**Automatic soldering machine for USB cables**

**Who and why**
- Small cable factories still trim, strip and solder USB plugs by hand. They want one operator to lay in cables while a floor-standing machine does the rest.
- We expect to sell 120 a year.

**Work**
- Cable: jacket 2.6 to 2.7 mm, four 0.8 mm cores with 28 AWG conductors, long tails.
- Plug: USB type A, 12 x 24 x 4.5 mm with its tails, contacts at -3.5, -1, 1 and 3.5 mm from the middle. Plugs arrive loose, in bulk.
- Solder wire 0.8 mm, iron at 360 °C.
- At least 900 finished cables an hour.

**Site**
- 220 V, at most 600 W; shop air at 0.5 to 0.8 MPa.
- Everything, plug supply included, within 1300 mm wide, 700 mm deep and 1250 mm high.
- At most 170 kg in all; two people must be able to move it over a level floor.
- Seated operator: cables are laid in between 650 and 800 mm above the floor.

**Strength and safety**
- A rest in front for cable tails and forearms carries 150 N anywhere.
- The controls take a 50 N push.
- Fingers are kept out of moving and hot parts.
- After an emergency stop, nothing restarts by itself.

**Cost and making**
- Factory cost: 7,000 USD at most.
- We are a small machine builder with our own sheet-metal and machining shop. Tooling money covers two simple tools; there is none for casting patterns or press tools.

## Design

**Four seconds for four joints**

900 cables an hour is 4.0 s each, and that settles most of the layout. Trimming, stripping, soldering and unloading must happen at the same time on different cables, so the work has to index past stations.

The soldering station is the slowest. An index takes 0.4 s, the plug pusher's way in and out 0.5 s each, laying the solder 0.5 s, and the iron's two strokes and the locating about 0.35 s. That leaves 1.75 s for melting and freezing. An iron that makes one joint after another would have under 0.45 s for each. I therefore use one tip with four teeth, and lay a single wire across all four joints. The tip melts 10 mm of it: π/4 x 0.8² x 10 = 5 mm³, or 1.3 mm³ a joint. Grooves between the teeth part the solder.

**Where the cable tails go**

A dial would need fewer fixtures and is stiffer. But the cables have long tails: on a dial these wind up at the hub or sweep past every station. On a straight chain they always hang to the front, over the operator's rest, and all stations stand behind. I take a C2040 chain between two ten-tooth sprockets 508 mm apart. Its 50 links carry 25 fixtures, with plain blocks between, so a step is 50.8 mm. The price is that more than half the fixtures are always on their way back. They carry the cables 720 mm above the floor, which suits a seated operator.

A cam indexer would stop the chain accurately but strains the cost aim. I use an open-loop stepper instead, and let hardened wedges do the locating. A wedge rises between two rollers, 17.5 mm apart, and is 17.4 mm long; with another 0.1 mm in its own slot, 0.2 mm of play remains. Its flanks catch a chain that is up to 2.3 mm out. Only the cutter and the iron get one; the press and the unloader can live with the chain's pitch.

Chain, blocks and cables weigh about 2 kg. Speeding them up at 1.3 m/s² takes 3 N and friction about 12 N, so at 41 mm radius the shaft needs 0.6 N m. The motor gives 5 running. Without an encoder a lost step can't be recovered, so I keep that reserve. A five-slot disc confirms each step.

**Trim, strip, level**

One 32 mm cylinder drives two pairs of blades. The first pair shears the cores; the second stands 4 mm ahead and closes to 0.4 mm, which spares the conductor. At 0.5 MPa the cylinder gives 0.5 x π/4 x (32² - 12²) = 346 N. I reckon about 100 N for four cores. The whole stripper then slides back 10 mm under 132 N, while a small cylinder presses the cores on their fixture with 47 N. Whether that grip holds every make of insulation is to be tested. One step on, a pad levels the bent cores.

**The iron and its plug**

The head must reach forward to the joint and back to a cleaning jet, 40 mm in all. That is a ball screw of 4 mm lead on two 12 mm rails. With the driver turned down to 0.7 A the motor still gives about 0.47 N m, or some 700 N at the nut, against perhaps 20 N needed. That should spare the bearings in a stall; their axial limit has still to be checked. The lift has only two positions, so a cylinder is cheaper than a second motor. It pushes through a spring of 1.1 N/mm, fitted 6.7 mm short: 7 N at first touch and 12 N at the end of its 4.3 mm float, plus the slide's weight. Without the spring the tip would get the cylinder's 132 N.

Loose plugs call for a vibrating bowl. On the deck it would shake the iron and take the stations' room, so it gets a stand of its own. Its outlet ends just before a fixed chute, 1.5 mm above the chute's floor, and doesn't touch it. Bowl and stand weigh about 47 kg, with their centre of mass 105 mm inside the rear wheels, so alone they would tip at 47 x 9.8 x 105 / 952 = 51 N on the bowl's rim. A bent plate of 2 mm steel therefore ties the stand to the cabinet across the 180 mm gap, through two rubber buffers that spare the iron the shaking. Of a 100 N push they take (100 x 952 - 47 x 9.8 x 105) / 594 = 79 N, or 0.08 MPa in the rubber. The chute falls at 43°; tan 43° is 0.93, far above the friction of steel on steel. A cylinder of 100 mm stroke pushes one plug at a time forward to the joint.

**What each family is made of**

Sides and door are 2 mm steel, laser cut, bent and powder coated. Guards, trays and chute are stainless. The deck is 15 mm aluminium: 550 x 400 x 15 mm weighs 8.9 kg. In steel it would be 26 kg, and the machine would come to 167 kg, with only 3 kg left for options.

Brackets and slides are milled from 6061 plate and anodised; their inner corners are rounded for the cutter. Anvil, pusher, plug track and blades are C45 or tool steel, the blades at 60 HRC. The chain's rollers run on acetal.

Fixtures are the exception to machining. 3,000 a year, with jaws, ribs and a core land, would tie up the mills. They and the plain blocks take the two tools I am allowed. Both are glass-filled nylon from two-plate moulds, with 1° draft on most faces; only the comb's screw hole lies across the draw, and it is drilled afterwards. The finely slotted comb is a separate laser-cut stainless piece, so a worn one costs one screw.

Bought are cylinders, steppers, rails, screw, chain, sprockets, bearings, iron, bowl and switchgear.

**Leads, building and service**

Most leads and tubes drop through five membrane entries in the deck to a loom before the control panel. The head's lines hang in a slack loop. The fume hose goes round the left side to a filter in the cabinet.

The cabinet is welded, coated and fitted with its controls. On the bench the conveyor goes on the deck first, as the datum; stripper, plug feed, bridge and head follow. The finished deck is lowered on the cabinet and the tie plate screwed to the cabinet's side; the bowl is rolled up last, shimmed and screwed to the plate's buffers. For new blades, the stop rod is slid back and three screws free the stripper; it goes back against three pins.

**Check against the brief**

- *900 an hour:* to be tested. The sum above allows it if solder melts and freezes in 1.75 s, and if the operator can comb four cores in 4 s.
- *Cable and plug:* the fixture's slot is 2.4 mm for the 2.6 to 2.7 mm jacket, and comb and tip follow the contacts. Solder bridges are to be tested, and whether the 150 W iron holds 360 °C at this pace.
- *Size:* met; about 1127 mm wide of 1300, 635 deep of 700 with the bowl's lead, and 1094 high of 1250. The air hose, drawn running out behind, must be led off sideways.
- *Mass:* 150 kg estimated against 170, on braked castors; to be weighed, and tried by two people on a level floor.
- *Loading height:* met, 720 mm, within 650 to 800.
- *600 W:* to be tested. The ratings add up to about 625 W before the supplies' losses, but not all draw fully at once. If the meter still shows more than 600 W, the bowl must be turned down at its controller, as far as 900 plugs an hour allow.
- *Air:* forces are worked out at 0.5 MPa. At 0.8 a jammed cutter pushes with 553 N and bends its cap to 42 MPa, which is safe in 6061-T6 with its yield of 276; the rest of the stripper and the other stations are to be tested at that pressure.
- *150 N on the rest:* met. Between brackets 355 mm apart, the 86 x 10 mm laminate sees 150 x 355 / 4 / 1433 = 9 MPa, and bears about 100. At the left front corner the load puts 150 x 428 / 355 = 181 N on one bracket, or 181 x 86 / 26 = 600 N on its upper M5 screw, which in class 8.8 bears 8 kN.
- *50 N on the controls:* met at the pole. A push on the screen's top edge gives 50 x 442 / 1331 = 17 MPa at its foot, where stainless 304 yields at 210. How far the housing's 1.5 mm floor gives is to be tested.
- *Fingers:* missed. The right sprocket and the return run are covered, but the left turn has a guard only in front, and the iron and the gap under the bridge stay open, for access and sight. So do the stripper and the head's drive, from behind. Before release the left turn must get a hood, and all stations and drives on the deck a clear cover that stops the machine when it is opened; the risk assessment must settle its slot for the tails. How finished cables, which slide off over the left turn, get past its hood has still to be worked out.
- *Restart:* met by the circuit, which asks for Reset and then Start; each machine is tested for it.
- *Tooling:* met, two moulds.
- *Cost:* not costed; the parts list must be priced against the 7,000 USD before release. Open-loop steppers, two-position cylinders and moulded fixtures serve it.

Two weak spots remain. A worn chain shifts the fixtures at the press and unloader, which have no wedge; how much stretch they bear, and so when the chain must be renewed, has to be worked out. And the rubber between stand and cabinet yields, so a hard knock can still shift the bowl's outlet against the chute. Whether the iron stays calm and the outlet in line is to be tested; if not, the buffers must change in size or hardness. The model still lacks the hood and the clear cover.

design.py (build123d, millimetres) builds the pieces and their assembly, and ends with product, the parts list, where each made piece names the folder of its shop programs. Its other words: bodies: what moves as one, the first standing still; joins: how the copies of a body hold; joints: a tree, each at 0 in the pose drawn; stops: copies that meet at the end of a range; couples: gears, screws, belts and cables; springs: their two ends; cables: drawn only; order: each copy with the way it comes from, and how far; show: about six seconds of the product at work; beside: lies by the product; yearly: how many are made in a year; spec: the ratings, loads, sizes and flows of such a product; drives: what moves each axis; tools: tool points with their payload; unit: two parts of one bought reducer or screw. Part 1 of 6:

FILE: design.py
"""Automatic USB connector soldering machine, with its bowl feeder on a stand.

A chain carries cables from right to left past a stripper, a core press, the soldering head and an unloader.
Sizes are laid out in the machine's frame; each piece is built about its own origin and placed by PLACES.
"""
import math
from collections import defaultdict
from functools import cache
from typing import NamedTuple

from build123d import *


UP, DOWN, LEFT, RIGHT, FRONT, BACK = (0, 0, 1), (0, 0, -1), (-1, 0, 0), (1, 0, 0), (0, -1, 0), (0, 1, 0)


def about(middle, width):
    return middle - width / 2, middle + width / 2


def onward(start, length):
    return tuple(sorted((start, start + length)))


def mid(limits):
    return sum(limits) / 2


class Span(NamedTuple):
    """The room that a piece takes in the machine. The piece's origin is the middle of its underside."""
    x: tuple
    y: tuple
    z: tuple

    @property
    def size(self):
        return Vector(*(high - low for low, high in self))

    @property
    def origin(self):
        return Vector(mid(self.x), mid(self.y), self.z[0])


class Air(NamedTuple):
    """An air cylinder, double-acting unless it has a spring. The rod leaves its face at z = 0 toward -z."""
    bore: float
    section: tuple  # width and depth, or the diameter alone
    long: float
    stroke: float
    rod: float
    out: float  # from the face to the rod's shoulder
    thread: tuple  # size and length at the rod's end; a negative length is a tapped hole
    switch: tuple  # where the reed switch lies on the section's edge
    adjuster: tuple = ()  # diameter and length of the stroke nut on the tail rod
    drawn_out: bool = False
    both_ends: bool = False  # a second switch senses the working end of the stroke
    spring: float = 0  # newtons of its return spring


class Stepper(NamedTuple):
    frame: float
    long: float
    bolts: float
    pilot: float
    shaft: float
    shaft_long: float
    flange: float


# ---------------------------------------------------------------- cabinet, stand and deck
SHEET, FLOOR_PLATE, SKIN = 2, 6, 1.5  # painted panels, floors and top frame, stainless guards
CASTOR_HIGH, CASTOR_WHEEL, CASTOR_STEM, STEM_LONG = 90, 63, 10, 20
CABINET = Span((-275, 275), (-200, 200), (CASTOR_HIGH, 605))
STAND = Span((-760, -455), (-128, 182), (CASTOR_HIGH, 685))
JAMB, RAIL_HIGH, STAND_JAMB, STAND_RAIL_HIGH = 40, 39, 24, 28
REAR_RETURN, RAIL_FLANGE = 20, 24
CASTOR_INSET, STAND_CASTOR_INSET = (70, 36), (16, 16)
DECK = Span(CABINET.x, CABINET.y, onward(CABINET.z[1], 15))
DECK_Z = DECK.z[1]
DECK_HOLE = (81, 173)


def inside(case, z):
    """The room between the walls of a sheet case."""
    return Span((case.x[0] + SHEET, case.x[1] - SHEET), (case.y[0] + SHEET, case.y[1] - SHEET), z)


def back_of(case, top):
    return Span((case.x[0] + REAR_RETURN, case.x[1] - REAR_RETURN), onward(case.y[1], -SHEET), (case.z[0], top))


def sill_of(case, jamb, high):
    return Span((case.x[0] + jamb, case.x[1] - jamb), onward(case.y[0], RAIL_FLANGE), onward(case.z[0], high))


CABINET_FLOOR = inside(CABINET, onward(CABINET.z[0], FLOOR_PLATE))
TOP_FRAME, TOP_FRAME_WIDE = inside(CABINET, onward(CABINET.z[1], -FLOOR_PLATE)), 26
CABINET_BACK = back_of(CABINET, CABINET.z[1])
SILL = sill_of(CABINET, JAMB, RAIL_HIGH)
DOOR_GAP = 2
DOOR = Span(about(0, SILL.size.X - 2 * DOOR_GAP), onward(CABINET.y[0], 20), (SILL.z[1] + 1, CABINET.z[1] - RAIL_HIGH - 1))
DOOR_PIVOT, PIVOT_BORE, DOOR_SWING = (222, -190), 5.3, 104
CLINCH_M4, CLINCH_M5, CLINCH_SHANK = (5.4, 7.9, 2), (6.4, 8.7, 2), 0.9  # self-clinching nuts: shank, body, its height
LATCH_AT, LATCH_FACE, LATCH_CUTOUT = (-188, 263), (26, 82), (22.5, 76.5)
KEEPER = Span((CABINET_FLOOR.x[0], -226), onward(DOOR.y[1], 22), about(LATCH_AT[1], 30))
STAND_TOP = Span(STAND.x, STAND.y, onward(STAND.z[1], -SHEET))
STAND_FLOOR = inside(STAND, onward(STAND.z[0], FLOOR_PLATE))
STAND_SHELF = inside(STAND, (300, 300 + SHEET))
STAND_BACK = back_of(STAND, STAND_TOP.z[0])
STAND_SILL = sill_of(STAND, STAND_JAMB, STAND_RAIL_HIGH)
STAND_PORT = (-5, 270, 30)  # y, z and diameter of the cable hole in its right side
GROMMETS = {"motor": (-176, 150), "stations": (-48, -112), "head": (-8, 146), "conveyor": (-186, -128), "stripper": (126, -102)}
GROMMET_D, GROMMET_BORE, SMALL_GROMMET = 34, 30, (16, 12)
MEMBRANE_T, PIERCED_PLAY, FEED_LEAD_D = 2, 0.1, 4  # the rubber that closes each grommet round its leads
DOWEL, DOWEL_OUT, DOWEL_PLAY = (4, 16), 6, 0.05  # ISO 2338; how far it stands out, and its play in what it locates
SIDE_PORT, FEED_PORT, STAND_BACK_PORT = (-132, 520), (0, 40), (-560, 420)  # y and z in the left side, x and y in the deck, x and z in the stand
TIE_BUFFER = (25, 25)  # diameter and length of the rubber between the stand and its tie
TIE = Span((STAND.x[1] + TIE_BUFFER[1], CABINET.x[0]), (-60, 100), (550, 608))
TIE_WEB_Z, TIE_SCREWS_Y, TIE_SCREWS_Z = 576, (-40, 80), (562, 594)  # the last at the cabinet and at the stand

# ---------------------------------------------------------------- conveyor
PITCH, TEETH = 25.4, 10  # C2040 double-pitch chain with K1 attachments
STEP = 2 * PITCH  # a fixture on every second link
TOOTH_ANGLE = 360 / TEETH
PITCH_R = PITCH / 2 / math.sin(math.pi / TEETH)
CHORD_R = PITCH / 2 / math.tan(math.pi / TEETH)
ROLLER_D, INNER_WIDE, LINK_HIGH, LINK_PLATE, ATTACHMENT = 7.9, 7.9, 11.7, 1.5, (19, 38, 9)
RUN_LINKS, WRAP_LINKS = 21, 4
LINKS = 2 * (RUN_LINKS + WRAP_LINKS)
CHAIN_Y, RUN_Z = -236, 705
AXLE_Z = RUN_Z - PITCH_R
IRON_X = -150
UNLOAD_X, PRESS_X, CUT_X = IRON_X - STEP, IRON_X + 3 * STEP, IRON_X + 4 * STEP
DRIVE_X = UNLOAD_X - PITCH
IDLER_X = DRIVE_X + (RUN_LINKS - 1) * PITCH
BLOCK, BLOCK_DRAFT, BLOCK_WALL = (24.4, 54, 6), 1, 2
BLOCK_Z = RUN_Z + ATTACHMENT[2]
FRONT_JAWS, JAWS, RIBS = (-9, 7, 3.5), (16, 19.5, 5), (12, 26, 5.7)  # from, to and height; the cores fan out between the jaws and the comb
CABLE_SLOT, JAW_WIDE, JAW_LEAD, RIBS_X = 2.4, 4.5, 0.6, (7.25, 10.75)  # the slot grips 2.6 to 2.7 cable
EJECTOR_SLOT, CORE_LAND = (5, (19.6, 23)), (11, (23.2, 26.6))  # width, from and to
REAR_RIB, SLOTTED_RIB = 5.5, EJECTOR_SLOT[0] + 2.5  # under a spacer block, and under a fixture
BLOCK_HOLE, COMB_PLAY = 3.1, 0.05  # close holes centre a block on its link, and two ears the comb on its block
CORE_Z = BLOCK_Z + BLOCK[2] + 1.5  # axis of the cores
COMB, COMB_HOLE_Z, CORE_SLOT, COMB_FLARE = (18, 11.5, 1), 3, 0.8, (0.3, 1.2)  # for 0.8 cores, 28 AWG
LAND_Z, NIP = CORE_Z - CORE_SLOT / 2, 0.4  # the cores lie on this level; a full stroke would squeeze them to NIP, and the stroke nut sets more
CONTACTS = (-3.5, -1, 1, 3.5)  # USB type A
PLATE_T, PLATE_GAP, PLATE_END_R = 10, 40, 45
FRONT_PLATE = Span((DRIVE_X - PLATE_END_R, IDLER_X + PLATE_END_R), onward(CHAIN_Y - PLATE_GAP / 2, -PLATE_T), about(AXLE_Z, 2 * (BLOCK_Z - 0.2 - AXLE_Z)))
REAR_PLATE = FRONT_PLATE._replace(y=onward(CHAIN_Y + PLATE_GAP / 2, PLATE_T))
FRONT_Y, REAR_Y = FRONT_PLATE.y[0], REAR_PLATE.y[1]
TRACK = Span((DRIVE_X + 50, IDLER_X - 50), about(CHAIN_Y, PLATE_GAP), (684, RUN_Z - ROLLER_D / 2 - 0.15))
TRACK_BODY, TRACK_RIB, TRACK_SCREWS_X = 14, 7.7, (-120, -15, 95, 195)
SPACER_D, SPACERS_X = 14, (-72, 14, 190)
SHAFT_D, SEAT_D, SPROCKET_BORE, KEY = 14, 15, 18, (6, 16, 6)  # DIN 6885 key
COUPLING_KEY, COUPLING_KEYS_Y = (5, 16, 5), (-109, -78)  # DIN 6885
TIGHT = 0.02  # interference of bearing seats and pins
B6002, B608, B626 = (15, 32, 9), (8, 22, 7), (6, 19, 6)  # ISO 15 bearings
SPROCKET_T, SPROCKET_TIP_R, HUB_D, IDLER_HUB = 7.2, 45.5, 32, (42, 2 * B6002[2])
TAKE_UP = 8  # slot behind the idler axle
INDEX_MOTOR, INDEX_MOTOR_Y = Stepper(86, 118, 69.6, 73, 14, 37, 10), -50  # NEMA 34
MOTOR_BRACKET = Span(about(DRIVE_X, 92), onward(INDEX_MOTOR_Y, -12), (DECK_Z, 710))
COUPLING_D, COUPLING_Y, SHAFT_END_Y = 40, (-120, -70), -98
DISC_D, DISC_T, DISC_Y, DISC_HUB = 48, 2, -158, (26, 10)
FOOT_WIDE, FEET_X = 16, (-100, 240)
CONVEYOR_FOOT = Span(about(FEET_X[0], FOOT_WIDE), (REAR_Y, -172), (DECK_Z, 690))
LOCATOR, LOCATORS_X, WEDGE = Air(16, (29, 29), 30, 10, 6, 2, (4, 6), (14.5, -9.5), both_ends=True), (IRON_X, CUT_X), (17.4, 6.6, 14.5)
WEDGE_LEAD, WEDGE_PLAY = (4, 30), (0.1, 0.3)  # height and angle of its flanks; its play along and across the track
FINGER_SAFE = 11  # no finger passes a slot of this width
TUBE_PORT = (24, FINGER_SAFE)  # in the rear plate, for each locator's tubes
LEAD_PORT, TRACK_DOWEL_X = (6, -22.5, 674), -165  # diameter, x off its locator and z of the hole for the second switch's lead
RETURN_GUIDE = Span((-170, 225), (FRONT_Y - SKIN, -252), (2 * AXLE_Z - BLOCK_Z - BLOCK[2] - 0.8 - SKIN, 632))
SHELF, SHELF_CORNER = Span((-215, 277), (-352, FRONT_Y), (700, 710)), 40
SHELF_BRACKETS_X, SHELF_SCREWS_Y = (-142, 213), (-286, -310)
SHELF_BRACKET = Span(about(SHELF_BRACKETS_X[0], 12), (-322, FRONT_Y), (664, SHELF.z[0]))
LEFT_GUARD_AT, LEFT_GUARD_R, RAMP_TIP = (-227, 677), 59, (-168, 716)
LEFT_GUARD = Span((LEFT_GUARD_AT[0] - LEFT_GUARD_R, RAMP_TIP[0]), onward(-278, -SKIN), about(LEFT_GUARD_AT[1], 2 * LEFT_GUARD_R))
LEFT_RIM = LEFT_GUARD._replace(y=(LEFT_GUARD.y[1], FRONT_Y - 0.5))
LEFT_GUARD_SCREWS = ((-240, 696), (-243, 640))
RIGHT_GUARD_X, RIGHT_GUARD_R = IDLER_X + TAKE_UP, 70
RIGHT_GUARD = Span((SHELF.x[1] + 1, RIGHT_GUARD_X + RIGHT_GUARD_R), onward(FRONT_Y, -SKIN), about(AXLE_Z, 2 * RIGHT_GUARD_R))
RIGHT_HOOD = RIGHT_GUARD._replace(y=(FRONT_Y, -202))
RETURN_COVER = Span((SHELF.x[0], RIGHT_GUARD.x[0] - 0.5), (RETURN_GUIDE.y[0] - SKIN, RIGHT_HOOD.y[1]), (574, RETURN_GUIDE.z[1]))  # 25 clear of the fixtures
RIGHT_CHEEK = RIGHT_GUARD._replace(y=onward(RIGHT_HOOD.y[1], SKIN))
TRAY, TRAY_WALL = Span((-303, -215), (-204, -172), (715, 742)), (-263, 730)  # the wall steps down at this x, to this z
TRAY_POST = Span((-272, -246), (-198, -186), (DECK_Z, TRAY.z[0]))
TRAY_ROD_D, TRAY_ROD_X = 3, (-276, -218)

# ---------------------------------------------------------------- bridge, core press and core clamp
BRIDGE, BRIDGE_NECK = Span((-140, 187), (-221, -179), (750, 760)), (-90, -197)
POSTS_X, BRIDGE_SCREWS_Y = (-41, 157), (-207, -186)
GUIDE_BAR, GUIDE_SCREW_Y = Span((-166, 195), (-226, -212), (726, 729)), -220
POST = Span(about(POSTS_X[0], FOOT_WIDE), (GUIDE_BAR.y[0], CONVEYOR_FOOT.y[1]), (DECK_Z, BRIDGE.z[0]))
HANGER_AT, HANGER_D = (-133, -216), 8  # holds the left end of the guide bar
PRESS, PRESS_Y = Air(20, (36, 30), 60, 15, 8, 3, (6, 8), (-12, 15), (12, 22)), -199
PRESS_PAD = (14, BRIDGE.z[1] - PRESS.out - PRESS.stroke - NIP - LAND_Z)
ANVIL = Span(about(PRESS_X, 26), (REAR_Y, -190), (696, LAND_Z))
CABLE_SENSOR, SENSOR_SLOT = Span(about(-22, 12), (REAR_Y, -188), (696, 729)), (5, 13)  # height and depth of the slot that the cores pass
GRIP, GRIP_AT = Air(12, (26, 15), 21, 5, 6, 0.5, (3, 3), (13, 3), spring=10), (CUT_X, -212, 735)
GRIP_PAD = Span(about(CUT_X, CORE_LAND[0]), about(GRIP_AT[1], 5), (LAND_Z + NIP + GRIP.stroke, GRIP_AT[2] - GRIP.out))
PAD_PLAY = 0.2  # in the guide bar's window, and round the cylinder in its pocket
CLAMP, CLAMP_AT, CLAMP_PIN_AT = Air(16, (18,), 80, 10, 5, 18.5, (5, 8.5), (-9, 0), (11, 24)), (-166, -229), (-156, -219)
PEN_NOSE, THIN_NUT_M5 = (10, 1, 8), 2.5  # M10 x 1, 8 long; a pen cylinder's rod has a lock nut in place of a shoulder
CLAMP_BRACKET = Span((-178, -114), (-241, -199), onward(BRIDGE.z[1], PEN_NOSE[2]))
FINGER_ARM_Z = CLAMP_BRACKET.z[1] - CLAMP.out - CLAMP.thread[1]
FINGER = Span((-172, IRON_X + 6), (-235, -203), (LAND_Z + NIP + CLAMP.stroke, CLAMP_BRACKET.z[1] - CLAMP.out - THIN_NUT_M5))
FINGER_LEG, FINGER_TOE = (-207, -205), 2.5
GUIDE_PIN, GUIDE_BUSH_D = (6, 36), 8

# ---------------------------------------------------------------- stripper
GUIDE_HIGH, RAIL, RAIL_PITCH, GUIDE_BLOCK, GUIDE_HOLES = 13, (12, 8), 25, (27, 45), 20  # MGN12H
STRIPPER_X = 60
STRIP_BASE = Span((24, 84), (-196, -54), (DECK_Z, 634))
STRIP_BASE_SCREWS, STRIP_PINS = ((30, -165), (30, -70), (77, -108)), (-186, -64)  # the y of the two pins at its left edge
STRIP_RAIL_Y, STRIP_BLOCK_Y = (-185, -115), -155
STRIP_CARRIAGE = Span(about(STRIPPER_X, 44), (-196, -116), onward(STRIP_BASE.z[1] + GUIDE_HIGH, 10))
STRIP_WALL = Span(STRIP_CARRIAGE.x, (-128, -116), (STRIP_CARRIAGE.z[1], 738))
STRIP_CAP = Span(STRIP_CARRIAGE.x, (-178, -116), onward(STRIP_WALL.z[1], 10))
CUTTER, CUTTER_Y = Air(32, (44, 44), 40, 12, 12, 14, (8, 10), (0, 22), (24, 26)), -156
RAM_RAIL_Z, RAM_BLOCK_Z = (664, 734), 710
BLADE, BLADE_SLOTS, BLADE_SLOT_Z, BLADE_BEVEL = (18, 15, 2), 9, 10, 30
BLADE_RAMP = (3, 1.5)  # lifts the arriving cores onto the edge
CUT_Y, BLADE_GAP, SHEAR_GAP = -196, 0.4, 0.05  # the plane of the cut; the gap that spares the conductor; the gap between the cutting blades
RAM = Span(about(STRIPPER_X, 36), (CUT_Y + SHEAR_GAP + BLADE[2], STRIP_WALL.y[0] - GUIDE_HIGH), (694, 748))
LOWER_JAW = Span(about(CUT_X, 22), (CUT_Y - 3 * BLADE[2], -178), (STRIP_CARRIAGE.z[1], 717))
JAW_SCREWS, KEY_HOLE = [(x, mid(LOWER_JAW.y)) for x in about(CUT_X, 12)], 8  # a key reaches them through the base
LOWER_EDGE_Z = LAND_Z - 0.5  # the cores pass clear above it; the upper blades bend them down
UPPER_EDGE_Z = LOWER_EDGE_Z + BLADE_GAP + CUTTER.stroke
SHEAR_OVERLAP = 1.2
STRIP, STRIP_AT = Air(20, (34, 34), 34, 10, 8, 16, (6, 8), (0, -17), drawn_out=True), (66, -100, 672)
STRIP_BRACKET = Span(about(STRIP_AT[0], 34), onward(STRIP_AT[1] + STRIP.long, 12), (STRIP_BASE.z[1], 690))
STOP_ROD_D, STOP_ROD_AT = 8, (43, 680)
STOP_POST = Span(about(STOP_ROD_AT[0], 18), (-18, 6), (DECK_Z, 692))
STOP_ROD_Y = (STRIP_WALL.y[1] + STRIP.stroke, STOP_POST.y[1] + 2)
STOP_LEVER_ANGLE = 22
SCRAP_TRAY, SCRAP_RIM_Z, SCRAP_NOTCH = Span((94, 146), (-198, -151), (DECK_Z, 735)), 656, (-186, 712)  # the cores pass through the notch in its tall wall
SCRAP_END = Span(SCRAP_TRAY.x, onward(SCRAP_TRAY.y[1], SKIN), (DECK_Z, SCRAP_NOTCH[1]))
SCRAP_JET_AT = (POST.x[0], -183, CORE_Z)

# ---------------------------------------------------------------- plug track and shuttle
PLUG = (12, 24, 4.5)  # USB type A shell, with its solder tails
TONGUE, TONGUE_Z, NOSE_LEAD = (11.1, 4, 1.6), 2.4, (0.8, 3)  # enters the plug as a USB type A socket's does
PLUG_FLOOR_Z, SOLDER_Y, FEED_Y = CORE_Z - 3, -198, -92.5
TABLE, TABLE_WING = Span((-196, -70), (-176, 40), (702, 712)), (-128, -64)  # the wing lies right of this x, before this y
TABLE_KEY, KEYWAY_DEEP, KEY_PLAY = (-170, -160), 3, 0.05  # a finger of the table reaches into the rear plate
TABLE_LEGS = ((-106, -105), (IRON_X, -160), (IRON_X, 25))
TABLE_LEG = Span(about(TABLE_LEGS[0][0], 24), about(TABLE_LEGS[0][1], 12), (DECK_Z, TABLE.z[0]))
PLUG_TRACK = Span(about(IRON_X, 32), (REAR_Y + 1, TABLE.y[1]), (TABLE.z[1], PLUG_FLOOR_Z + PLUG[2] + 0.5))
CHANNEL_WIDE, INLET_WIDE, NEST_END_Y, TRACK_HOLES_X = PLUG[0] + 0.2, PLUG[1] + 0.6, -174, about(IRON_X, 22)
TRACK_DOWELS_Y, NEST_SENSOR, NEST_SENSOR_Y = (-130, 5), (5, 0.5, 25), -184  # M5 x 0.5, 25 long
SHUTTLE, SHUTTLE_Z = Air(16, (18,), 150, 100, 5, 19.5, (5, 10.5), (-9, 0), (11, 20), both_ends=True), 738
SHUTTLE_BRACKET = Span(PLUG_TRACK.x, onward(-18, -PEN_NOSE[2]), (PLUG_TRACK.z[1], 749))
PUSHER_LUG = (9, onward(SHUTTLE_BRACKET.y[1] - SHUTTLE.out - THIN_NUT_M5, THIN_NUT_M5 - SHUTTLE.thread[1]))
PUSHER = Span(about(IRON_X, PLUG[0]), (FEED_Y + INLET_WIDE / 2 + 0.2, 36), (PLUG_FLOOR_Z + 0.1, 744))
PUSHER_FACE_Y = PUSHER.y[0] + TONGUE[1]
NEST_WALL_Y = PUSHER_FACE_Y - SHUTTLE.stroke - PLUG[1] + 0.3  # the plug meets it just before the stroke ends, and is held there
FENCE_END_Y, LAND_LEAD = -188, 2
TRACK_COVER = Span(PLUG_TRACK.x, (NEST_END_Y, SHUTTLE_BRACKET.y[0] - 2), onward(PLUG_TRACK.z[1], SHEET))
DROSS_CUP, DROSS_FLOOR_Z, DROSS_WINDOW = Span((-130, -100), (-174, -148), (TABLE.z[1], 757)), 724, (14, 742)  # the window's width and sill
DROSS_WALL, DROSS_BACK = 2.5, 8
DROSS_LID = DROSS_CUP._replace(z=onward(DROSS_CUP.z[1], SKIN))
NOZZLE_D, NOZZLE_WALL, NOZZLE_BEND_R, NOZZLE_END_Y = 4, 1.3, 15, -148
NOZZLE_MOUTH = (IRON_X + 8, SOLDER_Y, CORE_Z + 2.8)  # it lays the wire across all four joints
NOZZLE_HOLDER = Span(about(-90, 14), (-175, -155), (TABLE.z[1], 731))
UNLOADER, UNLOADER_Y = Air(12, (25, 25), 44, 20, 6, 10, (3, -8), (0, -12.5)), -190
FORK = Span(about(UNLOAD_X, 16), (REAR_Y + 0.6, -180), (682, 714))
EJECTOR = Span(about(UNLOAD_X, SHEET), (CHAIN_Y + EJECTOR_SLOT[1][0] + 0.5, FORK.y[0]), (684, 712))
EJECTOR_TINE, EJECTOR_ARM = 2.4, 8
EJECTOR_GUIDE, EJECTOR_NOTCH = 3, 9  # in the rear plate: the slot that keeps the ejector under the fixture's, and the room for its weld
UNLOADER_FACE_Z = FORK.z[1] - SKIN - UNLOADER.out
UNLOADER_SEAT = Span(about(UNLOAD_X, 25), (REAR_Y, -177), (626, UNLOADER_FACE_Z - UNLOADER.long))

# ---------------------------------------------------------------- soldering head
HEAD_X, SCREW_X, SCREW_Z, SCREW_D, LEAD = -99, -84, 660, 12, 4
TRAVERSE = (-40, 10)
HEAD_BASE = Span(about(SCREW_X, 98), (-72, 130), (DECK_Z, 632))
HEAD_RAILS_X, HEAD_RAIL_Y = about(SCREW_X, 68), (-58, 62)
CARRIAGE, CARRIAGE_WING, CARRIAGE_BOSS = Span(HEAD_BASE.x, (-5, 41), (HEAD_BASE.z[1] + GUIDE_HIGH, 688)), 10, 40
BALL_NUT = (22, 27, 42, 8, 32)  # SFU1204: body, its length, flange, its thickness, bolt circle
BUFFER, BUFFER_Z = (10, 15), 650
HARD_STOP_X, HARD_STOP_OUT, HOME_SENSOR_OUT = HEAD_BASE.x[0] + 5, BUFFER[1] - 1, BUFFER[1] - 2  # steel meets the carriage before the sensor can
FRONT_BLOCK = Span(HEAD_BASE.x, onward(CARRIAGE.y[0] + TRAVERSE[0] - BUFFER[1], -12), (HEAD_BASE.z[1], 678))
REAR_BLOCK = FRONT_BLOCK._replace(y=onward(CARRIAGE.y[1] + TRAVERSE[1] + BUFFER[1], 18))
THRUST_Y = REAR_BLOCK.y[1] - 2 * B608[2]  # where the screw's shoulder meets the thrust bearings
BEARING_CAP, CAP_SCREWS = Span(about(SCREW_X, 40), onward(REAR_BLOCK.y[1], 3), about(SCREW_Z, 28)), 31
TRAVERSE_MOTOR = Stepper(57, 72, 47.14, 38.1, 8, 21, 5)  # NEMA 23
MOTOR_PLATE = Span(about(SCREW_X, 58), onward(HEAD_BASE.y[1], -10), (HEAD_BASE.z[1], 689))
SCREW_COUPLING_D, SCREW_COUPLING_Y, SCREW_END_Y = 19, (93.5, 118.5), 104
LIFT, LIFT_Y, LIFT_Z = Air(20, (36, 30), 76, 30, 8, 4, (5, -12), (12, -15), (13, 18), both_ends=True), -135, 903
HEAD_PLATE = Span((-140, -78), (LIFT_Y - 11, -104), (797, LIFT_Z + LIFT.long))
HEAD_RAIL_SEAT_Y, HEAD_RAIL_Z, HEAD_BLOCK_Z, STOP_LUG_TOP = -114, (803, 898), 867, 807
COLUMN = Span(about(-86, 20), (HEAD_PLATE.y[1], CARRIAGE.y[1]), (CARRIAGE.z[1], 900))
COLUMN_LEG, COLUMN_ARM_Z, COLUMN_SHOULDER = (8, 28), 850, 4
SLIDE, SLIDE_FACE_Y, SLIDE_TOP = Span((-121, -80), (-165, HEAD_RAIL_SEAT_Y - GUIDE_HIGH), (817, 898)), -150, 890
SLIDE_WINDOW, SPRING_SEAT_Z, NUT_M5 = (836, 852), 870, 4.7
FLOAT_SPRING = dict(wire=0.8, outer=8, coils=12, free=31)
FLOAT_NUT_Z = LIFT_Z - LIFT.out - NUT_M5
FLOAT = FLOAT_NUT_Z - SLIDE_TOP
IRON_Y, IRON_D, TIP_Z, TIP, TIP_LONG, TIP_SHANK, TIP_FLAT = -165, 18, 750, (10, 3), 30, 6, 0.5
IRON_CLAMP = Span((IRON_X - 14, -104.5), (IRON_Y - 16, -128), onward(SLIDE_WINDOW[1], 16))
ABSORBER_AT, ARM_SCREW_AT, ARM_SET = (-133, -138), (-114.5, -157.5), 3  # the arm is set so far each way along the row of contacts
SLIDE_HOLE = (4, -85, 848)  # diameter, x and z
FUME_Z, FUME_PIPE_D, FUME_PIPE_X, HOSE_D = 779, 25, (-236, -176), 32
FUME_RING = Span((-198, -186), about(IRON_Y, 34), (FUME_Z - 23, FUME_Z + 18))
FUME_POST = Span(FUME_RING.x, (IRON_Y - 9, IRON_Y + 13), (DECK_Z, FUME_RING.z[0]))
TO_CLEANING = 7  # the traverse from the parked place to the air jet
AIR_JET_AT = (FUME_POST.x[0], IRON_Y + TO_CLEANING, TIP_Z + 1)
HOSE_PORT, HOSE_RIB, HOSE_TIE_X = (-132, 187), 1.5, -233.5
HOSE_PATH = [(-211, IRON_Y, FUME_Z), (-255, IRON_Y, FUME_Z), (-298, IRON_Y, FUME_Z), (-337, -166, 768), (-373, -170, 727), (-405, -174, 647), (-427, -176, 536),
             (-434, -174, 409), (-430, -164, 295), (-398, -148, 218), (-345, -135, 189), (-300, *HOSE_PORT), (CABINET.x[0], *HOSE_PORT)]

# ---------------------------------------------------------------- solder feeder and spools
FEED_MOTOR, FEED_AT = Stepper(42, 34, 31, 22, 5, 24, 8), (0, 669)  # NEMA 17
FEEDER = Span((-30, 32), (54, 80), (DECK_Z, 712))
FEEDER_FACE_Y, WIRE_Y, ROLLER_FEED_D = 62, 74, 12
SOLDER_D, WIRE_GUIDE = 0.8, (11, 8)  # how far each guide lies from the roller's axis, and its length
ROLLER_TOP_Z = FEED_AT[1] + ROLLER_FEED_D / 2
WIRE_Z = ROLLER_TOP_Z + SOLDER_D / 2
PINCH_Z = ROLLER_TOP_Z + B626[1] / 2
LEVER = Span((-29, 30), (FEEDER_FACE_Y + 0.3, WIRE_Y - B626[2] / 2), about(PINCH_Z, 10))
LEVER_PIVOT_X, LEVER_SPRING_X, LEVER_LUG_Z, LEVER_LIFT, LEVER_BORE = -24, 24, 704, 5, 5.06
LEVER_SPRING = dict(wire=0.7, outer=5, coils=10, free=21)
SPOOL, SPOOLS_AT, SPOOL_PIN = (62, 64, 20), ((145, 31), (232, 62)), (18, 30)

# ---------------------------------------------------------------- operator panel and lamp
POLE_AT, POLE_D, POLE_WALL, FLANGE_D, FLANGE_T, FLANGE_BOLTS = (184, 100), 32, 2, 58, 6, 33
HOUSING, HOUSING_CORNER = Span(about(POLE_AT[0], 244), about(POLE_AT[1], 57), (862, 1082)), 22
HOUSING_FRONT = HOUSING._replace(y=onward(HOUSING.y[0], -SKIN))
HOUSING_BACK = HOUSING._replace(y=onward(HOUSING.y[1], SKIN))
HOUSING_LUG = Span(onward(HOUSING.x[0] + SKIN, 14), onward(HOUSING.y[1], -5), about(mid(HOUSING.z), 150))
SCREEN, SCREEN_CUTOUT, SCREEN_Z, DISPLAY = (200, 146, 6), (192, 138), 995, (154, 87)  # 7 inch panel
BUTTON_D, BUTTON_DEEP, BUTTON_Z, BUTTON_PITCH, BUTTONS_X = 16, 26, 887, 34, 181
BUZZER_AT = (270, 108)
SCREEN_BODY, SCREEN_DEEP, SCREEN_CLAMPS_X = (191, 137), 30, (-50, 50)
LAMP_BASE, NECK_D, LAMP_D = (40, 10), 20, 54
NECK_PATH = [(-215, 178, DECK_Z + LAMP_BASE[1]), (-214, 178, 680), (-205, 172, 778), (-203, 160, 884), (-217, 143, 946), (-244, 118, 990), (-268, 94, 1009), (-292, 68, 1012), (-310, 44, 1004), (-318, 19, 992)]
LAMP_PORT = (NECK_PATH[0][0], NECK_PATH[0][1] - 11)  # for its lead, under the base
LAMP_AIM, LAMP_SWITCH = (-11, -64, -34), (10, 45, 4)  # the switch's diameter, its place along the head, and how deep it sits

# ---------------------------------------------------------------- bowl feeder and chute
BOWL_AT, BOWL_DRIVE_R, BOWL_FEET_R, BOWL_FOOT = (-597, 40), 128, 108, (38, 16)
BOWL_BASE_Z, BOWL_Z, BOWL_RIM_Z, BOWL_R, BOWL_TRACK_R, BOWL_PAN_R = 732, 857, 952, 110, 150, 172
CHUTE_TOP_Z, CHUTE_SLOPE, CHUTE_BEND_R, CHUTE_KNEE_X, CHUTE_HIGH = 886, 43, 70, -208, 8
BOWL_SHIM = 1.5  # the outlet stands so far above the chute; shims are added or taken out to suit the floor
CHEEK_FLARE, STRIP_FLARE = (11, 12), (7, 20)  # length and angle of the chute's funnel
CHUTE = Span((-428, PLUG_TRACK.x[0] - 0.5), about(FEED_Y, INLET_WIDE), (TABLE.z[0], CHUTE_TOP_Z + CHUTE_HIGH))
CHUTE_BROW_X = CHUTE_KNEE_X - (CHUTE_TOP_Z - PLUG_FLOOR_Z) / math.tan(math.radians(CHUTE_SLOPE))
CHUTE_BRIDGES, CHUTE_SENSOR, CHUTE_LUG = (42, 128, 212), 178, (12, 11, 8)  # distances up the slope
SPARE_COMBS = [(28, -297, 20), (35, -279, -15), (56, -280, 35), (48, -300, 80), (68, -298, -30), (31, -319, 60), (50, -319, 10), (70, -318, 100), (87, -308, 40)]
CRANKED_KEY, CRANKED_KEY_AF = [(-60, -279), (-37, -292), (-39, -299), (-31, -305)], 4

# ---------------------------------------------------------------- controls
PANEL = Span((-222, 222), onward(CABINET_BACK.y[0] - PLATE_GAP, -4), (145, 558))
PANEL_Y, PANEL_SPACERS = PANEL.y[0], [(x, z) for x in (-208, 208) for z in (160, 544)]
DIN_RAIL = Span((-215, 215), onward(PANEL_Y, -7.5), about(490, 35))  # EN 60715, 35 x 7.5
ON_RAIL = {"Breaker": (-190, 36, 82, 70), "Contactor": (-146, 45, 78, 84), "Safety relay": (-108, 23, 99, 110), "Logic supply": (-70, 40, 90, 100),
           "Motor supply": (-12, 63, 125, 113), "Bowl relay": (25, 6, 90, 75), "PLC": (95, 130, 90, 75), "Terminals": (188, 42, 50, 45)}  # x, width, height, depth
ON_PANEL = {"Mains filter": (-190, 350, 50, 85, 40), "Index driver": (-115, 335, 48, 150, 97), "Small driver": (-52, 335, 34, 118, 76),
            "Dump valve": (-60, 215, 40, 60, 44), "Reducer": (206, 335, 24, 50, 40)}  # x, z, width, height, depth
DRIVER_PITCH = 52
BOARD, BOARD_AT, BOARD_HOLES, STANDOFF, STANDOFF_D = (130, 60, 1.6), (125, 345), (120, 50), 10, 4.2
TERMINAL_ROW, TERMINAL_PITCH, BOARD_SUPPLY_X, BOARD_SIGNALS_X = 20, 11.5, -44, 20
VALVES, VALVE_PITCH, MANIFOLD_AT = 9, 19, (112, 215)
VALVE, VALVE_PORTS, LOCATOR_VALVE = (18, 56, 27), (-8, 8), 2
STATION = Span((100, 220), (-150, 20), onward(CABINET_FLOOR.z[1], 100))
FUME_BOX = Span(onward(CABINET_FLOOR.x[0] + 3, 130), (-150, -20), onward(CABINET_FLOOR.z[1], 140))
REGULATOR_AT, AIR_GLAND_AT, MAINS_GLAND_AT, BOWL_GLAND_AT = (-30, 480), (-110, 118), (-190, 118), (-228, 118)
VENT_SLOTS = (12, 14, 5, 70)  # count, pitch, width, length
BOWL_CONTROLLER = Span(about(-560, 110), onward(STAND_BACK.y[0], -70), (500, 620))


# ================================================================ features
def along(at, way, x_dir=None):
    """A place whose z axis points along way."""
    return Location(Plane(origin=at, z_dir=way, x_dir=x_dir))


def face_of(span, axis, level=None):
    """A sketch plane square to axis, on which the machine's coordinates hold. It extrudes toward +x, -y or +z."""
    plane = {"x": Plane.YZ, "y": Plane.XZ, "z": Plane.XY}[axis]
    start = getattr(span, axis)[axis == "y"] if level is None else level
    return Plane(plane.z_dir * (-start if axis == "y" else start) - span.origin, plane.x_dir, plane.z_dir)


def outline(points, mode=Mode.ADD):
    """Adds a polygon to the sketch; a third number rounds that corner."""
    corners = [Vector(p[0], p[1]) for p in points]
    face = Face(Wire.make_polygon(corners))
    for point, corner in zip(points, corners):
        if len(point) > 2:
            face = face.fillet_2d(point[2], [min(face.vertices(), key=lambda v: (Vector(v) - corner).length)])
    add(face if face.normal_at().Z > 0 else -face, mode=mode)


def window(u, v, corner=0, mode=Mode.ADD):
    """Adds a rectangle between limits to the sketch."""
    outline([(a, b, corner) if corner else (a, b) for a, b in ((u[0], v[0]), (u[1], v[0]), (u[1], v[1]), (u[0], v[1]))], mode)


def beside(points, by):
    """The line of points moved to its left; a bend's radius grows or shrinks with it."""
    ways = [Vector(b[0] - a[0], b[1] - a[1]).normalized() for a, b in zip(points, points[1:])]
    moved = []
    for point, before, after in zip(points, [ways[0], *ways], [*ways, ways[-1]]):
        left = Vector(0, 0, 1).cross(before + after) / (1 + before.dot(after))
        radius = [point[2] - math.copysign(1, before.cross(after).Z) * by] if len(point) > 2 else []
        moved.append((point[0] + left.X * by, point[1] + left.Y * by, *radius))
    return moved


def folded(points, thickness):
    """Adds the section of bent sheet to the sketch. The metal lies left of the points; their radii are those of that face."""
    outline(points + beside(points, thickness)[::-1])


def slab(span, corner=0):
    with BuildSketch() as base:
        window(about(0, span.size.X), about(0, span.size.Y), corner)
    extrude(base.sketch, amount=span.size.Z)


def block(span, x=None, y=None, z=None, mode=Mode.ADD):
    """A box between limits of the machine; those left out are the piece's own."""
    box = Span(x or span.x, y or span.y, z or span.z)
    with Locations(box.origin - span.origin):
        Box(*box.size, align=(Align.CENTER, Align.CENTER, Align.MIN), mode=mode)


def mill_away(span, x=None, y=None, z=None):
    block(span, x, y, z, Mode.SUBTRACT)


def revolved(rows):
    """The solid about z whose half section runs through rows of (diameter, z)."""
    return Solid.revolve(Face(Wire.make_polygon([(d / 2, 0, z) for d, z in rows])), 360, Axis.Z)


def turn(rows, place=Location(), mode=Mode.ADD):
    add(place * revolved(rows), mode=mode)


def stepped(*steps, bore=0, lead=0):
    """Rows for turn(): steps of (diameter, from, to), with a lead-in chamfer at both ends."""
    rows = [(d, z) for d, start, end in steps for z in (start, end)]
    if lead:
        (first, start), (last, end) = rows[0], rows[-1]
        rows = [(first - 2 * lead, start), (first, start + lead), *rows[1:-1], (last, end - lead), (last - 2 * lead, end)]
    return [(bore, rows[0][1]), *rows, (bore, rows[-1][1])]


def drill(span, d, at, way, depth, lead=0):
    """A hole from a point of the machine, with a lead-in at its mouth."""
    mouth = [(d + 2 * lead, 0), (d, lead)] if lead else [(d, 0)]
    turn([(0, 0), *mouth, (d, depth), (0, depth)], along(Vector(at) - span.origin, way), Mode.SUBTRACT)


def hexagon(across, start, length, mode=Mode.ADD):
    with BuildSketch(Plane.XY.offset(start)) as head:
        RegularPolygon(across / 2, 6, major_radius=False)
    extrude(head.sketch, amount=length, mode=mode)


def square(middle, side):
    """The corners of a bolt square."""
    return [(middle[0] + i * side / 2, middle[1] + j * side / 2) for i, j in ((-1, -1), (1, -1), (1, 1), (-1, 1))]


def polar(middle, radius, angle):
    return middle[0] + radius * math.cos(math.radians(angle)), middle[1] + radius * math.sin(math.radians(angle))


# ================================================================ screwed joints
# Each joint is stated once; the screws, their holes in every piece and their step of assembly follow from it.
# Rod ends and the screws on chain, drives, stations, door and bowl feeder go in with medium thread locker; those on the hot iron go in dry.
THREAD_PITCH = {3: 0.5, 4: 0.7, 5: 0.8, 6: 1, 8: 1.25, 10: 1.5}
CLEARANCE = {2.2: 2.5, 3: 3.4, 4: 4.5, 5: 5.5, 6: 6.6, 8: 9}  # ISO 273
COUNTERBORE = {3: 6, 4: 8, 5: 9.5, 6: 11}
CAP_HEAD = {3: 5.5, 4: 7, 5: 8.5, 6: 10}
LENGTHS = (4, 5, 6, 8, 10, 12, 16, 20, 25, 30, 35, 40, 45, 50, 55, 60, 65, 70)
STANDARDS = {"Cap": "ISO4762 M", "Button": "ISO7380 M", "Flat": "ISO10642 M", "Set": "ISO4026 M", "Tapping": "TAPPING "}
DRILL_POINT = 0.3  # height of a 118 degree point, in diameters


class Fixing(NamedTuple):
    screw: str
    copies: list
    way: Vector
    length: float
    parts: list  # what it passes through, then what it is screwed into
    after: tuple = ()  # what else is in place when it is driven
    reached: tuple = ()  # further moves on its way out of a closed case


PLACES = defaultdict(list)  # piece: where its copies stand
HOLES = defaultdict(dict)  # piece: plain holes, as rows for turn() and their place
TAPS = defaultdict(dict)  # piece: tapped holes, as size, pitch, depth and their place
SCREWS, FIXINGS = {}, []
DOWELS = defaultdict(list)  # copy: the pins that are pressed into it


def piece_of(copy):
    return copy.rpartition("-")[0]


def named(copy):
    return copy if copy.rpartition("-")[2].isdigit() else copy + "-1"


def place(piece, *places):
    """Adds copies of a piece, and gives their names."""
    first = len(PLACES[piece])
    PLACES[piece] += [Pos(p.origin) if isinstance(p, Span) else p for p in places]
    return [f"{piece}-{k + 1}" for k in range(first, len(PLACES[piece]))]


def place_of(copy):
    return PLACES[piece_of(copy)][int(copy.rpartition("-")[2]) - 1]


def note(table, copy, at, way, feature):
    """Notes a feature of a copy in its piece's own coordinates, once."""
    local = Plane(place_of(named(copy)).inverse() * along(at, way))
    table[piece_of(named(copy))][tuple(round(v, 2) + 0 for v in (*local.origin, *local.z_dir))] = (feature, local)


def tap(copy, d, at, way, bite, pitch=None):
    """A tapped hole for a thread that goes bite deep."""
    pitch = pitch or THREAD_PITCH[d]
    note(TAPS, copy, at, way, (d, pitch, math.ceil(2 * (bite + 1.6 * pitch)) / 2))


def fasten(d, points, way, grip, through, into, head="Cap", sunk=0, bite=None, after=(), reached=(), hole=None):
    """Screws that enter `into` at points, along way. grip lies under the head, which is sunk so deep."""
    way, through, hole = Vector(way), [named(c) for c in ([through] if isinstance(through, str) else through)], hole or CLEARANCE[d]
    length = min(LENGTHS, key=lambda n: abs(n - grip - (bite or 1.6 * d)))
    screw = f"{head} screw {'' if head == 'Tapping' else 'M'}{d}x{length}"
    SCREWS[screw] = (head, d, length)
    if head == "Flat":
        mouth = [(2.24 * d + 0.2, -grip), (hole, -grip + 1.12 * d + 0.1 - hole / 2)]
    elif sunk:
        mouth = [(COUNTERBORE[d], -grip - sunk), (COUNTERBORE[d], -grip), (hole, -grip)]
    else:
        mouth = [(hole, -grip)]
    for point in points:
        for copy in through:
            note(HOLES, copy, point, way, [(0, mouth[0][1]), *mouth, (hole, 0), (0, 0)])
        if head == "Tapping":
            pilot, depth = round(0.84 * d, 2), length - grip + 1
            note(HOLES, into, point, way, [(0, 0), (pilot, 0), (pilot, depth), (0, depth + DRILL_POINT * pilot)])
        else:
            tap(into, d, point, way, length - grip)
    copies = place(screw, *[along(Vector(p) - way * grip, -way) for p in points])
    FIXINGS.append(Fixing(screw, copies, way, length + sunk, [*through, named(into)], tuple(map(named, after)), reached))
    return copies


def set_screw(d, length, tip, way, wall, into, onto):
    """A set screw whose tip bears on a shaft, in a wall of that thickness."""
    way, screw = Vector(way), f"Set screw M{d}x{length}"
    SCREWS[screw] = ("Set", d, length)
    tap(into, d, Vector(tip) - way * wall, way, wall)
    FIXINGS.append(Fixing(screw, place(screw, along(Vector(tip) - way * length, -way)), way, wall, [named(onto), named(into)]))


def dowels(points, way, wall, pressed, locates=None):
    """Pins that stand out of a wall at points, along way; they enter what they locate, or it bears against them."""
    way, (d, long) = Vector(way), DOWEL
    slip, deep = d + DOWEL_PLAY, DOWEL_OUT + 1.5
    for point in points:
        note(HOLES, pressed, point, -way, stepped((d - TIGHT, 0, wall)))
        if locates:
            note(HOLES, locates, point, way, [(0, 0), (slip, 0), (slip, deep), (0, deep + DRILL_POINT * slip)])
    DOWELS[named(pressed)] += place("Dowel", *[along(Vector(p) + way * (DOWEL_OUT - long), way) for p in points])


def tapped_depths(part, piece):
    """Each tapped hole of a piece: size, pitch, depth, place, and whether it goes through because it would leave only a skin."""
    for (d, pitch, depth), plane in TAPS[piece].values():
        line = Axis(plane.origin + plane.x_dir * (0.49 * d), plane.z_dir)
        walls = sorted(s for point, normal in part.find_intersection_points(line) if normal.dot(plane.z_dir) > 0 and (s := (point - line.position).dot(plane.z_dir)) > 0.5)
        through = bool(walls) and walls[0] < depth + 2 * pitch + DRILL_POINT * d + 0.8
        yield d, pitch, walls[0] + 0.5 if through else depth, plane, through


def screw_holes(body, piece):
    """Drills and taps the holes that the screwed joints ask of a piece."""
    tools = [Location(plane) * revolved(rows) for rows, plane in HOLES[piece].values()]
    for d, pitch, depth, plane, through in tapped_depths(body.part, piece):
        core, end = d - pitch, depth + 2 * pitch
        floor = [(0, depth)] if through else [(core, depth), (core, end), (0, end + DRILL_POINT * core)]
        tools.append(Location(plane) * revolved([(0, 0), (d, 0), (d, depth), *floor]))
    add(tools, mode=Mode.SUBTRACT)


def thread(d, start, end, pitch=None, male=True):
    """A thread along a piece's own z axis."""
    return {"male": male, "d": d, "pitch": pitch or THREAD_PITCH[d], "from": [0, 0, start], "to": [0, 0, end]}


def tapped_threads(piece, wall=math.inf):
    return [{"male": False, "d": d, "pitch": pitch, "from": list(plane.origin), "to": list(plane.origin + plane.z_dir * min(depth, wall))} for (d, pitch, depth), plane in TAPS[piece].values()]


# ================================================================ layout: where each copy stands, and what is screwed to what
def copies_at(span, xs=None, ys=None):
    return [Pos(x, y, span.z[0]) for x, y in zip(xs or [mid(span.x)] * len(ys), ys or [mid(span.y)] * len(xs))]


def from_below(d, spots, into):
    """Screws sunk in the deck's underside."""
    fasten(d, [(x, y, DECK_Z) for x, y in spots], UP, 8, "Deck", into, sunk=DECK.size.Z - 8)


REED, SWITCHES = (3, 3, 16), {}  # cylinder copy: its reed switches


def second_groove(air):
    """On a short stroke two switches don't fit in one groove."""
    return air.both_ends and air.stroke < REED[2]


def air_cylinder(name, air, at, rod_way, x_dir):
    where = along(at, -Vector(rod_way), x_dir)
    place(f"{name} rod", where)
    copy, = place(f"{name} cylinder", where)
    SWITCHES[copy] = place(f"{name} switch", where, *[where * Pos(0, 0, -air.stroke) * Rot(0, 0, 180 * second_groove(air))] * air.both_ends)
    return copy


def rod_into(name, air, copy, k=1):
    """The piston rod's thread goes into copy, up to its shoulder or its lock nut."""
    face, nut = Plane(PLACES[f"{name} cylinder"][k - 1]), THIN_NUT_M5 * (len(air.section) == 1)
    seat = face.origin - face.z_dir * (air.out + nut)
    tap(copy, air.thread[0], seat, -face.z_dir, air.thread[1] - nut)
    if nut:
        place("Rod nut", along(seat, face.z_dir, face.x_dir))


PORTS = defaultdict(list)  # cylinder or manifold: its fittings, the mouths of their tubes and the way these leave
PORT_INSET, ELBOW_AT, ELBOW_LONG = 8, 7, 14
FLOW_CONTROLS = {"Needle": "Flow control", "Brass needle": "Flow control", "Meter-in needle": "Meter-in control"}  # needle: its body


def air_port(copy, at, side, outlet, needle):
    """An M5 port and its fitting."""
    tap(copy, 5, at, -side, 2.5)
    parts = [place(piece, along(at, side, outlet))[0] for piece in ((FLOW_CONTROLS[needle], needle) if needle else ("Elbow",))]
    PORTS[copy].append((parts, side, at + side * ELBOW_AT + outlet * ELBOW_LONG, outlet))


def air_ports(cylinder, air, side, outlet, needle=None, heights=None):
    """M5 ports on one side of a cylinder, with flow controls or plain elbows."""
    face, side, outlet = Plane(place_of(cylinder)), Vector(side), Vector(outlet)
    half = (air.section[0] if abs(side.dot(face.x_dir)) > 0.5 else air.section[-1]) / 2
    for height in heights or (PORT_INSET, air.long - PORT_INSET):
        air_port(cylinder, face.origin + face.z_dir * height + side * half, side, outlet, needle)


def rail_holes(length):
    count = int((length - 15) // RAIL_PITCH) + 1
    return [(k - (count - 1) / 2) * RAIL_PITCH for k in range(count)]


def linear_guide(name, seat, length, block_at, base, carried, grip, sunk=0):
    """A rail whose middle lies at seat (x along it, z off its base), and its block."""
    rail, rider, plane = place(f"{name} rail", seat)[0], place(f"{name} block", seat * Pos(block_at, 0, 0))[0], Plane(seat)
    fasten(3, [plane.from_local_coords((x, 0, 0)) for x in rail_holes(length)], -plane.z_dir, 3.5, rail, base, sunk=RAIL[1] - 3.5)
    fasten(3, [plane.from_local_coords((x, y, GUIDE_HIGH)) for x, y in square((block_at, 0), GUIDE_HOLES)], -plane.z_dir, grip, carried, rider, sunk=sunk, bite=3)


def bearing(name, at, way):
    return place(f"{name} outer ring", along(at, way)) + place(f"{name} inner ring", along(at, way))


def stepper(name, at, way):
    place(f"{name} rotor", along(at, way, RIGHT))
    place(f"{name} motor", along(at, way, RIGHT))


def valve_x(k):
    return (k - (VALVES - 1) / 2) * VALVE_PITCH


def castor_spots(case, inset):
    return [(x, y) for x in (case.x[0] + inset[0], case.x[1] - inset[0]) for y in (case.y[0] + inset[1], case.y[1] - inset[1])]


def flipped(span, case):
    """The same rail, turned over to close the top of the case."""
    return Pos(mid(span.x), mid(span.y), case.z[1]) * Rot(0, 180, 0)


# Cabinet and stand
for name, span in {"Left side": CABINET, "Right side": CABINET, "Cabinet back": CABINET_BACK, "Cabinet floor": CABINET_FLOOR, "Top frame": TOP_FRAME, "Door": DOOR, "Keeper": KEEPER,
                   "Stand left side": STAND, "Stand right side": STAND, "Stand back": STAND_BACK, "Stand floor": STAND_FLOOR, "Stand shelf": STAND_SHELF, "Stand top": STAND_TOP, "Deck": DECK}.items():
    place(name, span)
place("Door rail", SILL, flipped(SILL, CABINET))
place("Stand rail", STAND_SILL, flipped(STAND_SILL, STAND._replace(z=(0, STAND_TOP.z[0]))))
CASTOR_SPOTS = castor_spots(CABINET, CASTOR_INSET) + castor_spots(STAND, STAND_CASTOR_INSET)

for x, y in CASTOR_SPOTS:
    place("Castor fork", Pos(x, y, CASTOR_HIGH))
    place("Castor wheel", Pos(x, y, CASTOR_HIGH))
    place("Castor nut", Pos(x, y, CASTOR_HIGH + FLOOR_PLATE))
for z, inward in zip(DOOR.z, (Vector(UP), Vector(DOWN))):  # the door turns on the tips of two screws
    seat = Vector(*DOOR_PIVOT, z) + inward * SHEET
    fasten(5, [seat + inward * CLINCH_M5[2]], -inward, 0, [], place("Pivot nut", along(seat, inward))[0], bite=8, after=["Door washer"], reached=((0, 25, 0), (0, 0, 650 - z)))
place("Door washer", Pos(*DOOR_PIVOT, SILL.z[1]))
place("Latch", along((LATCH_AT[0], DOOR.y[0], LATCH_AT[1]), BACK, RIGHT))
for name in ("Latch spindle", "Latch cam"):
    place(name, *PLACES["Latch"])
LATCH_DEEP, CAM_T = DOOR.size.Y + SHEET + 0.6, 3
fasten(4, [(LATCH_AT[0], DOOR.y[0] + LATCH_DEEP + CAM_T, LATCH_AT[1])], FRONT, 0, [], "Latch spindle", "Button", bite=8, after=["Latch cam"], reached=((0, 12, 0), (0, 0, 400)))
fasten(6, [(x, y, DECK.z[0]) for x in about(0, TOP_FRAME.size.X - TOP_FRAME_WIDE) for y in (-112, 138)], DOWN, 6, "Deck", "Top frame", sunk=DECK.size.Z - 6, bite=FLOOR_PLATE)
place("Grommet", *[Pos(x, y, DECK_Z) for x, y in GROMMETS.values()])
MEMBRANES = {name: place(f"{name.capitalize()} membrane", Pos(x, y, DECK.z[0]))[0] for name, (x, y) in GROMMETS.items()}
place("Small grommet", Pos(*FEED_PORT, DECK_Z))
place("Wall grommet", along((CABINET.x[0], *SIDE_PORT), LEFT), Pos(*BOWL_AT, STAND.z[1]))

# Conveyor frame
place("Front plate", FRONT_PLATE)
place("Rear plate", REAR_PLATE)
place("Chain track", TRACK, Pos(mid(TRACK.x), CHAIN_Y, 2 * AXLE_Z - TRACK.z[0]) * Rot(180, 0, 0))
SPACERS = place("Spacer", *[along((x, TRACK.y[0], AXLE_Z), BACK) for x in SPACERS_X])
TRACK_SCREW_Z = TRACK.z[0] + TRACK_BODY / 2
for plate, y, way in (("Rear plate", TRACK.y[1], FRONT), ("Front plate", TRACK.y[0], BACK)):
    for track, z in (("Chain track-1", TRACK_SCREW_Z), ("Chain track-2", 2 * AXLE_Z - TRACK_SCREW_Z)):
        fasten(4, [(x, y, z) for x in TRACK_SCREWS_X], way, 5.5, plate, track, sunk=4.5, bite=10)
    for spacer, x in zip(SPACERS, SPACERS_X):
        fasten(6, [(x, y, AXLE_Z)], way, 3.5, plate, spacer, sunk=6.5)
dowels([(TRACK_DOWEL_X, TRACK.y[1], TRACK_SCREW_Z)], FRONT, PLATE_T, "Rear plate", "Chain track-1")
for k, x in enumerate(LOCATORS_X, 1):
    locator = air_cylinder("Locator", LOCATOR, (x, CHAIN_Y, TRACK.z[0]), UP, RIGHT)
    rod_into("Locator", LOCATOR, place("Locator wedge", Pos(x, CHAIN_Y, TRACK.z[0] + LOCATOR.out))[0], k)
    fasten(3, [(*spot, TRACK.z[0]) for spot in square((x, CHAIN_Y), 20)[1::2]], UP, LOCATOR.long - 3.5, locator, "Chain track-1", sunk=3.5, bite=8)
    air_ports(locator, LOCATOR, RIGHT, BACK)
for foot, x in zip(place("Conveyor foot", *copies_at(CONVEYOR_FOOT, FEET_X)) + place("Bridge post", *copies_at(POST, POSTS_X)), FEET_X + POSTS_X):
    from_below(5, [(x, -192), (x, -180)], foot)
    fasten(5, [(x, REAR_Y, z) for z in (648, 678)], FRONT, CONVEYOR_FOOT.size.Y - 6, foot, "Rear plate", sunk=6, bite=7)
place("Return guide", RETURN_GUIDE)
place("Return cover", RETURN_COVER)
fasten(4, [(x, FRONT_Y, RETURN_GUIDE.z[1] - 7) for x in (-150, 30, 180)], BACK, 2 * SKIN, ["Return cover", "Return guide"], "Front plate", "Button")

# Drive and idler
stepper("Index", (DRIVE_X, INDEX_MOTOR_Y, AXLE_Z), FRONT)
place("Motor bracket", MOTOR_BRACKET)
from_below(5, [(x, mid(MOTOR_BRACKET.y)) for x in about(DRIVE_X, 52)], "Motor bracket")
fasten(5, [(x, INDEX_MOTOR_Y, z) for x, z in square((DRIVE_X, AXLE_Z), INDEX_MOTOR.bolts)], FRONT, INDEX_MOTOR.flange, "Index motor", "Motor bracket", bite=10)
DRIVE_AXIS, IDLER_AXIS = (along((x, CHAIN_Y, AXLE_Z), BACK, RIGHT) for x in (DRIVE_X, IDLER_X))
KEY_Y = CHAIN_Y + 6
for name in ("Drive shaft", "Drive sprocket"):
    place(name, DRIVE_AXIS)
set_screw(5, 6, (DRIVE_X + SPROCKET_BORE / 2, CHAIN_Y + 11, AXLE_Z), LEFT, (HUB_D - SPROCKET_BORE) / 2, "Drive sprocket", "Drive shaft")
bearing("Chain bearing", (DRIVE_X, TRACK.y[0], AXLE_Z), FRONT)
bearing("Chain bearing", (DRIVE_X, TRACK.y[1], AXLE_Z), BACK)
place("Index coupling", along((DRIVE_X, COUPLING_Y[0], AXLE_Z), BACK, RIGHT))
KEY_DEEP, COUPLING_KEY_DEEP = 3.5, 3  # depth of the keys' seats
place("Coupling key", *[Pos(DRIVE_X, y, AXLE_Z + SHAFT_D / 2 - COUPLING_KEY_DEEP) for y in COUPLING_KEYS_Y])
place("Key", Pos(DRIVE_X, KEY_Y, AXLE_Z + SPROCKET_BORE / 2 - KEY_DEEP))
place("Index disc", along((DRIVE_X, DISC_Y - DISC_T / 2, AXLE_Z), BACK, RIGHT))
DISC_SCREW_Y, DISC_FLAT, DISC_FLAT_LONG = DISC_Y + (DISC_T + DISC_HUB[1]) / 2, 0.8, 8
set_screw(4, 6, (DRIVE_X, DISC_SCREW_Y, AXLE_Z + SHAFT_D / 2 - DISC_FLAT), DOWN, (DISC_HUB[0] - SHAFT_D) / 2 + DISC_FLAT, "Index disc", "Drive shaft")
place("Index sensor", Pos(DRIVE_X, DISC_Y, DECK_Z))
SENSOR_FOOT = (32, 26)  # its width, and how far it reaches behind the disc
fasten(3, [(x, DISC_Y + SENSOR_FOOT[1] - 5, DECK_Z) for x in about(DRIVE_X, SENSOR_FOOT[0] - 8)], DOWN, 3, "Index sensor", "Deck")
for name in ("Idler axle", "Idler sprocket"):
    place(name, IDLER_AXIS)
for way in (FRONT, BACK):
    bearing("Chain bearing", (IDLER_X, CHAIN_Y, AXLE_Z), way)
    place("Idler sleeve", along(Vector(IDLER_X, CHAIN_Y, AXLE_Z) + Vector(way) * B6002[2], way))
AXLE_LONG, JACK_GAP = PLATE_GAP + 2 * PLATE_T - 0.4, TAKE_UP / 2
for plate in (FRONT_PLATE, REAR_PLATE):  # jack screws through the axle push on the ends of its slots
    fasten(5, [(IDLER_X + SEAT_D / 2, mid(plate.y), AXLE_Z)], LEFT, 25 - SEAT_D - JACK_GAP, [], "Idler axle", bite=SEAT_D + JACK_GAP,
           after=place("Jack nut", along((IDLER_X + SEAT_D / 2 - TIGHT / 2, mid(plate.y), AXLE_Z), RIGHT, UP)))


def link_place(k):
    """Link k of the loop, counted from the top of the drive sprocket: x along the chain, z outward."""
    half, k = divmod(k, LINKS // 2)
    wheel = Pos((IDLER_X, DRIVE_X)[half], CHAIN_Y, AXLE_Z) * Rot(0, 180 * half, 0)
    past = k - (RUN_LINKS - 1)
    return wheel * Pos(past * PITCH, 0, PITCH_R) if past <= 0 else wheel * Rot(0, past * TOOTH_ANGLE, 0) * Pos(0, 0, CHORD_R)


# The endless chain is drawn in the four lengths that move as one during a step
CHAIN_LENGTHS = {"Top chain-1": range(RUN_LINKS), "Wrap chain-1": range(RUN_LINKS, LINKS // 2), "Return chain-1": range(LINKS // 2, LINKS - WRAP_LINKS), "Wrap chain-2": range(LINKS - WRAP_LINKS, LINKS)}
place("Top chain", link_place(0))
place("Return chain", link_place(LINKS // 2))
place("Wrap chain", Pos(IDLER_X, CHAIN_Y, AXLE_Z), Pos(DRIVE_X, CHAIN_Y, AXLE_Z) * Rot(0, 0, 180))
ON_LINK = {}  # link: its block, and the comb of a fixture
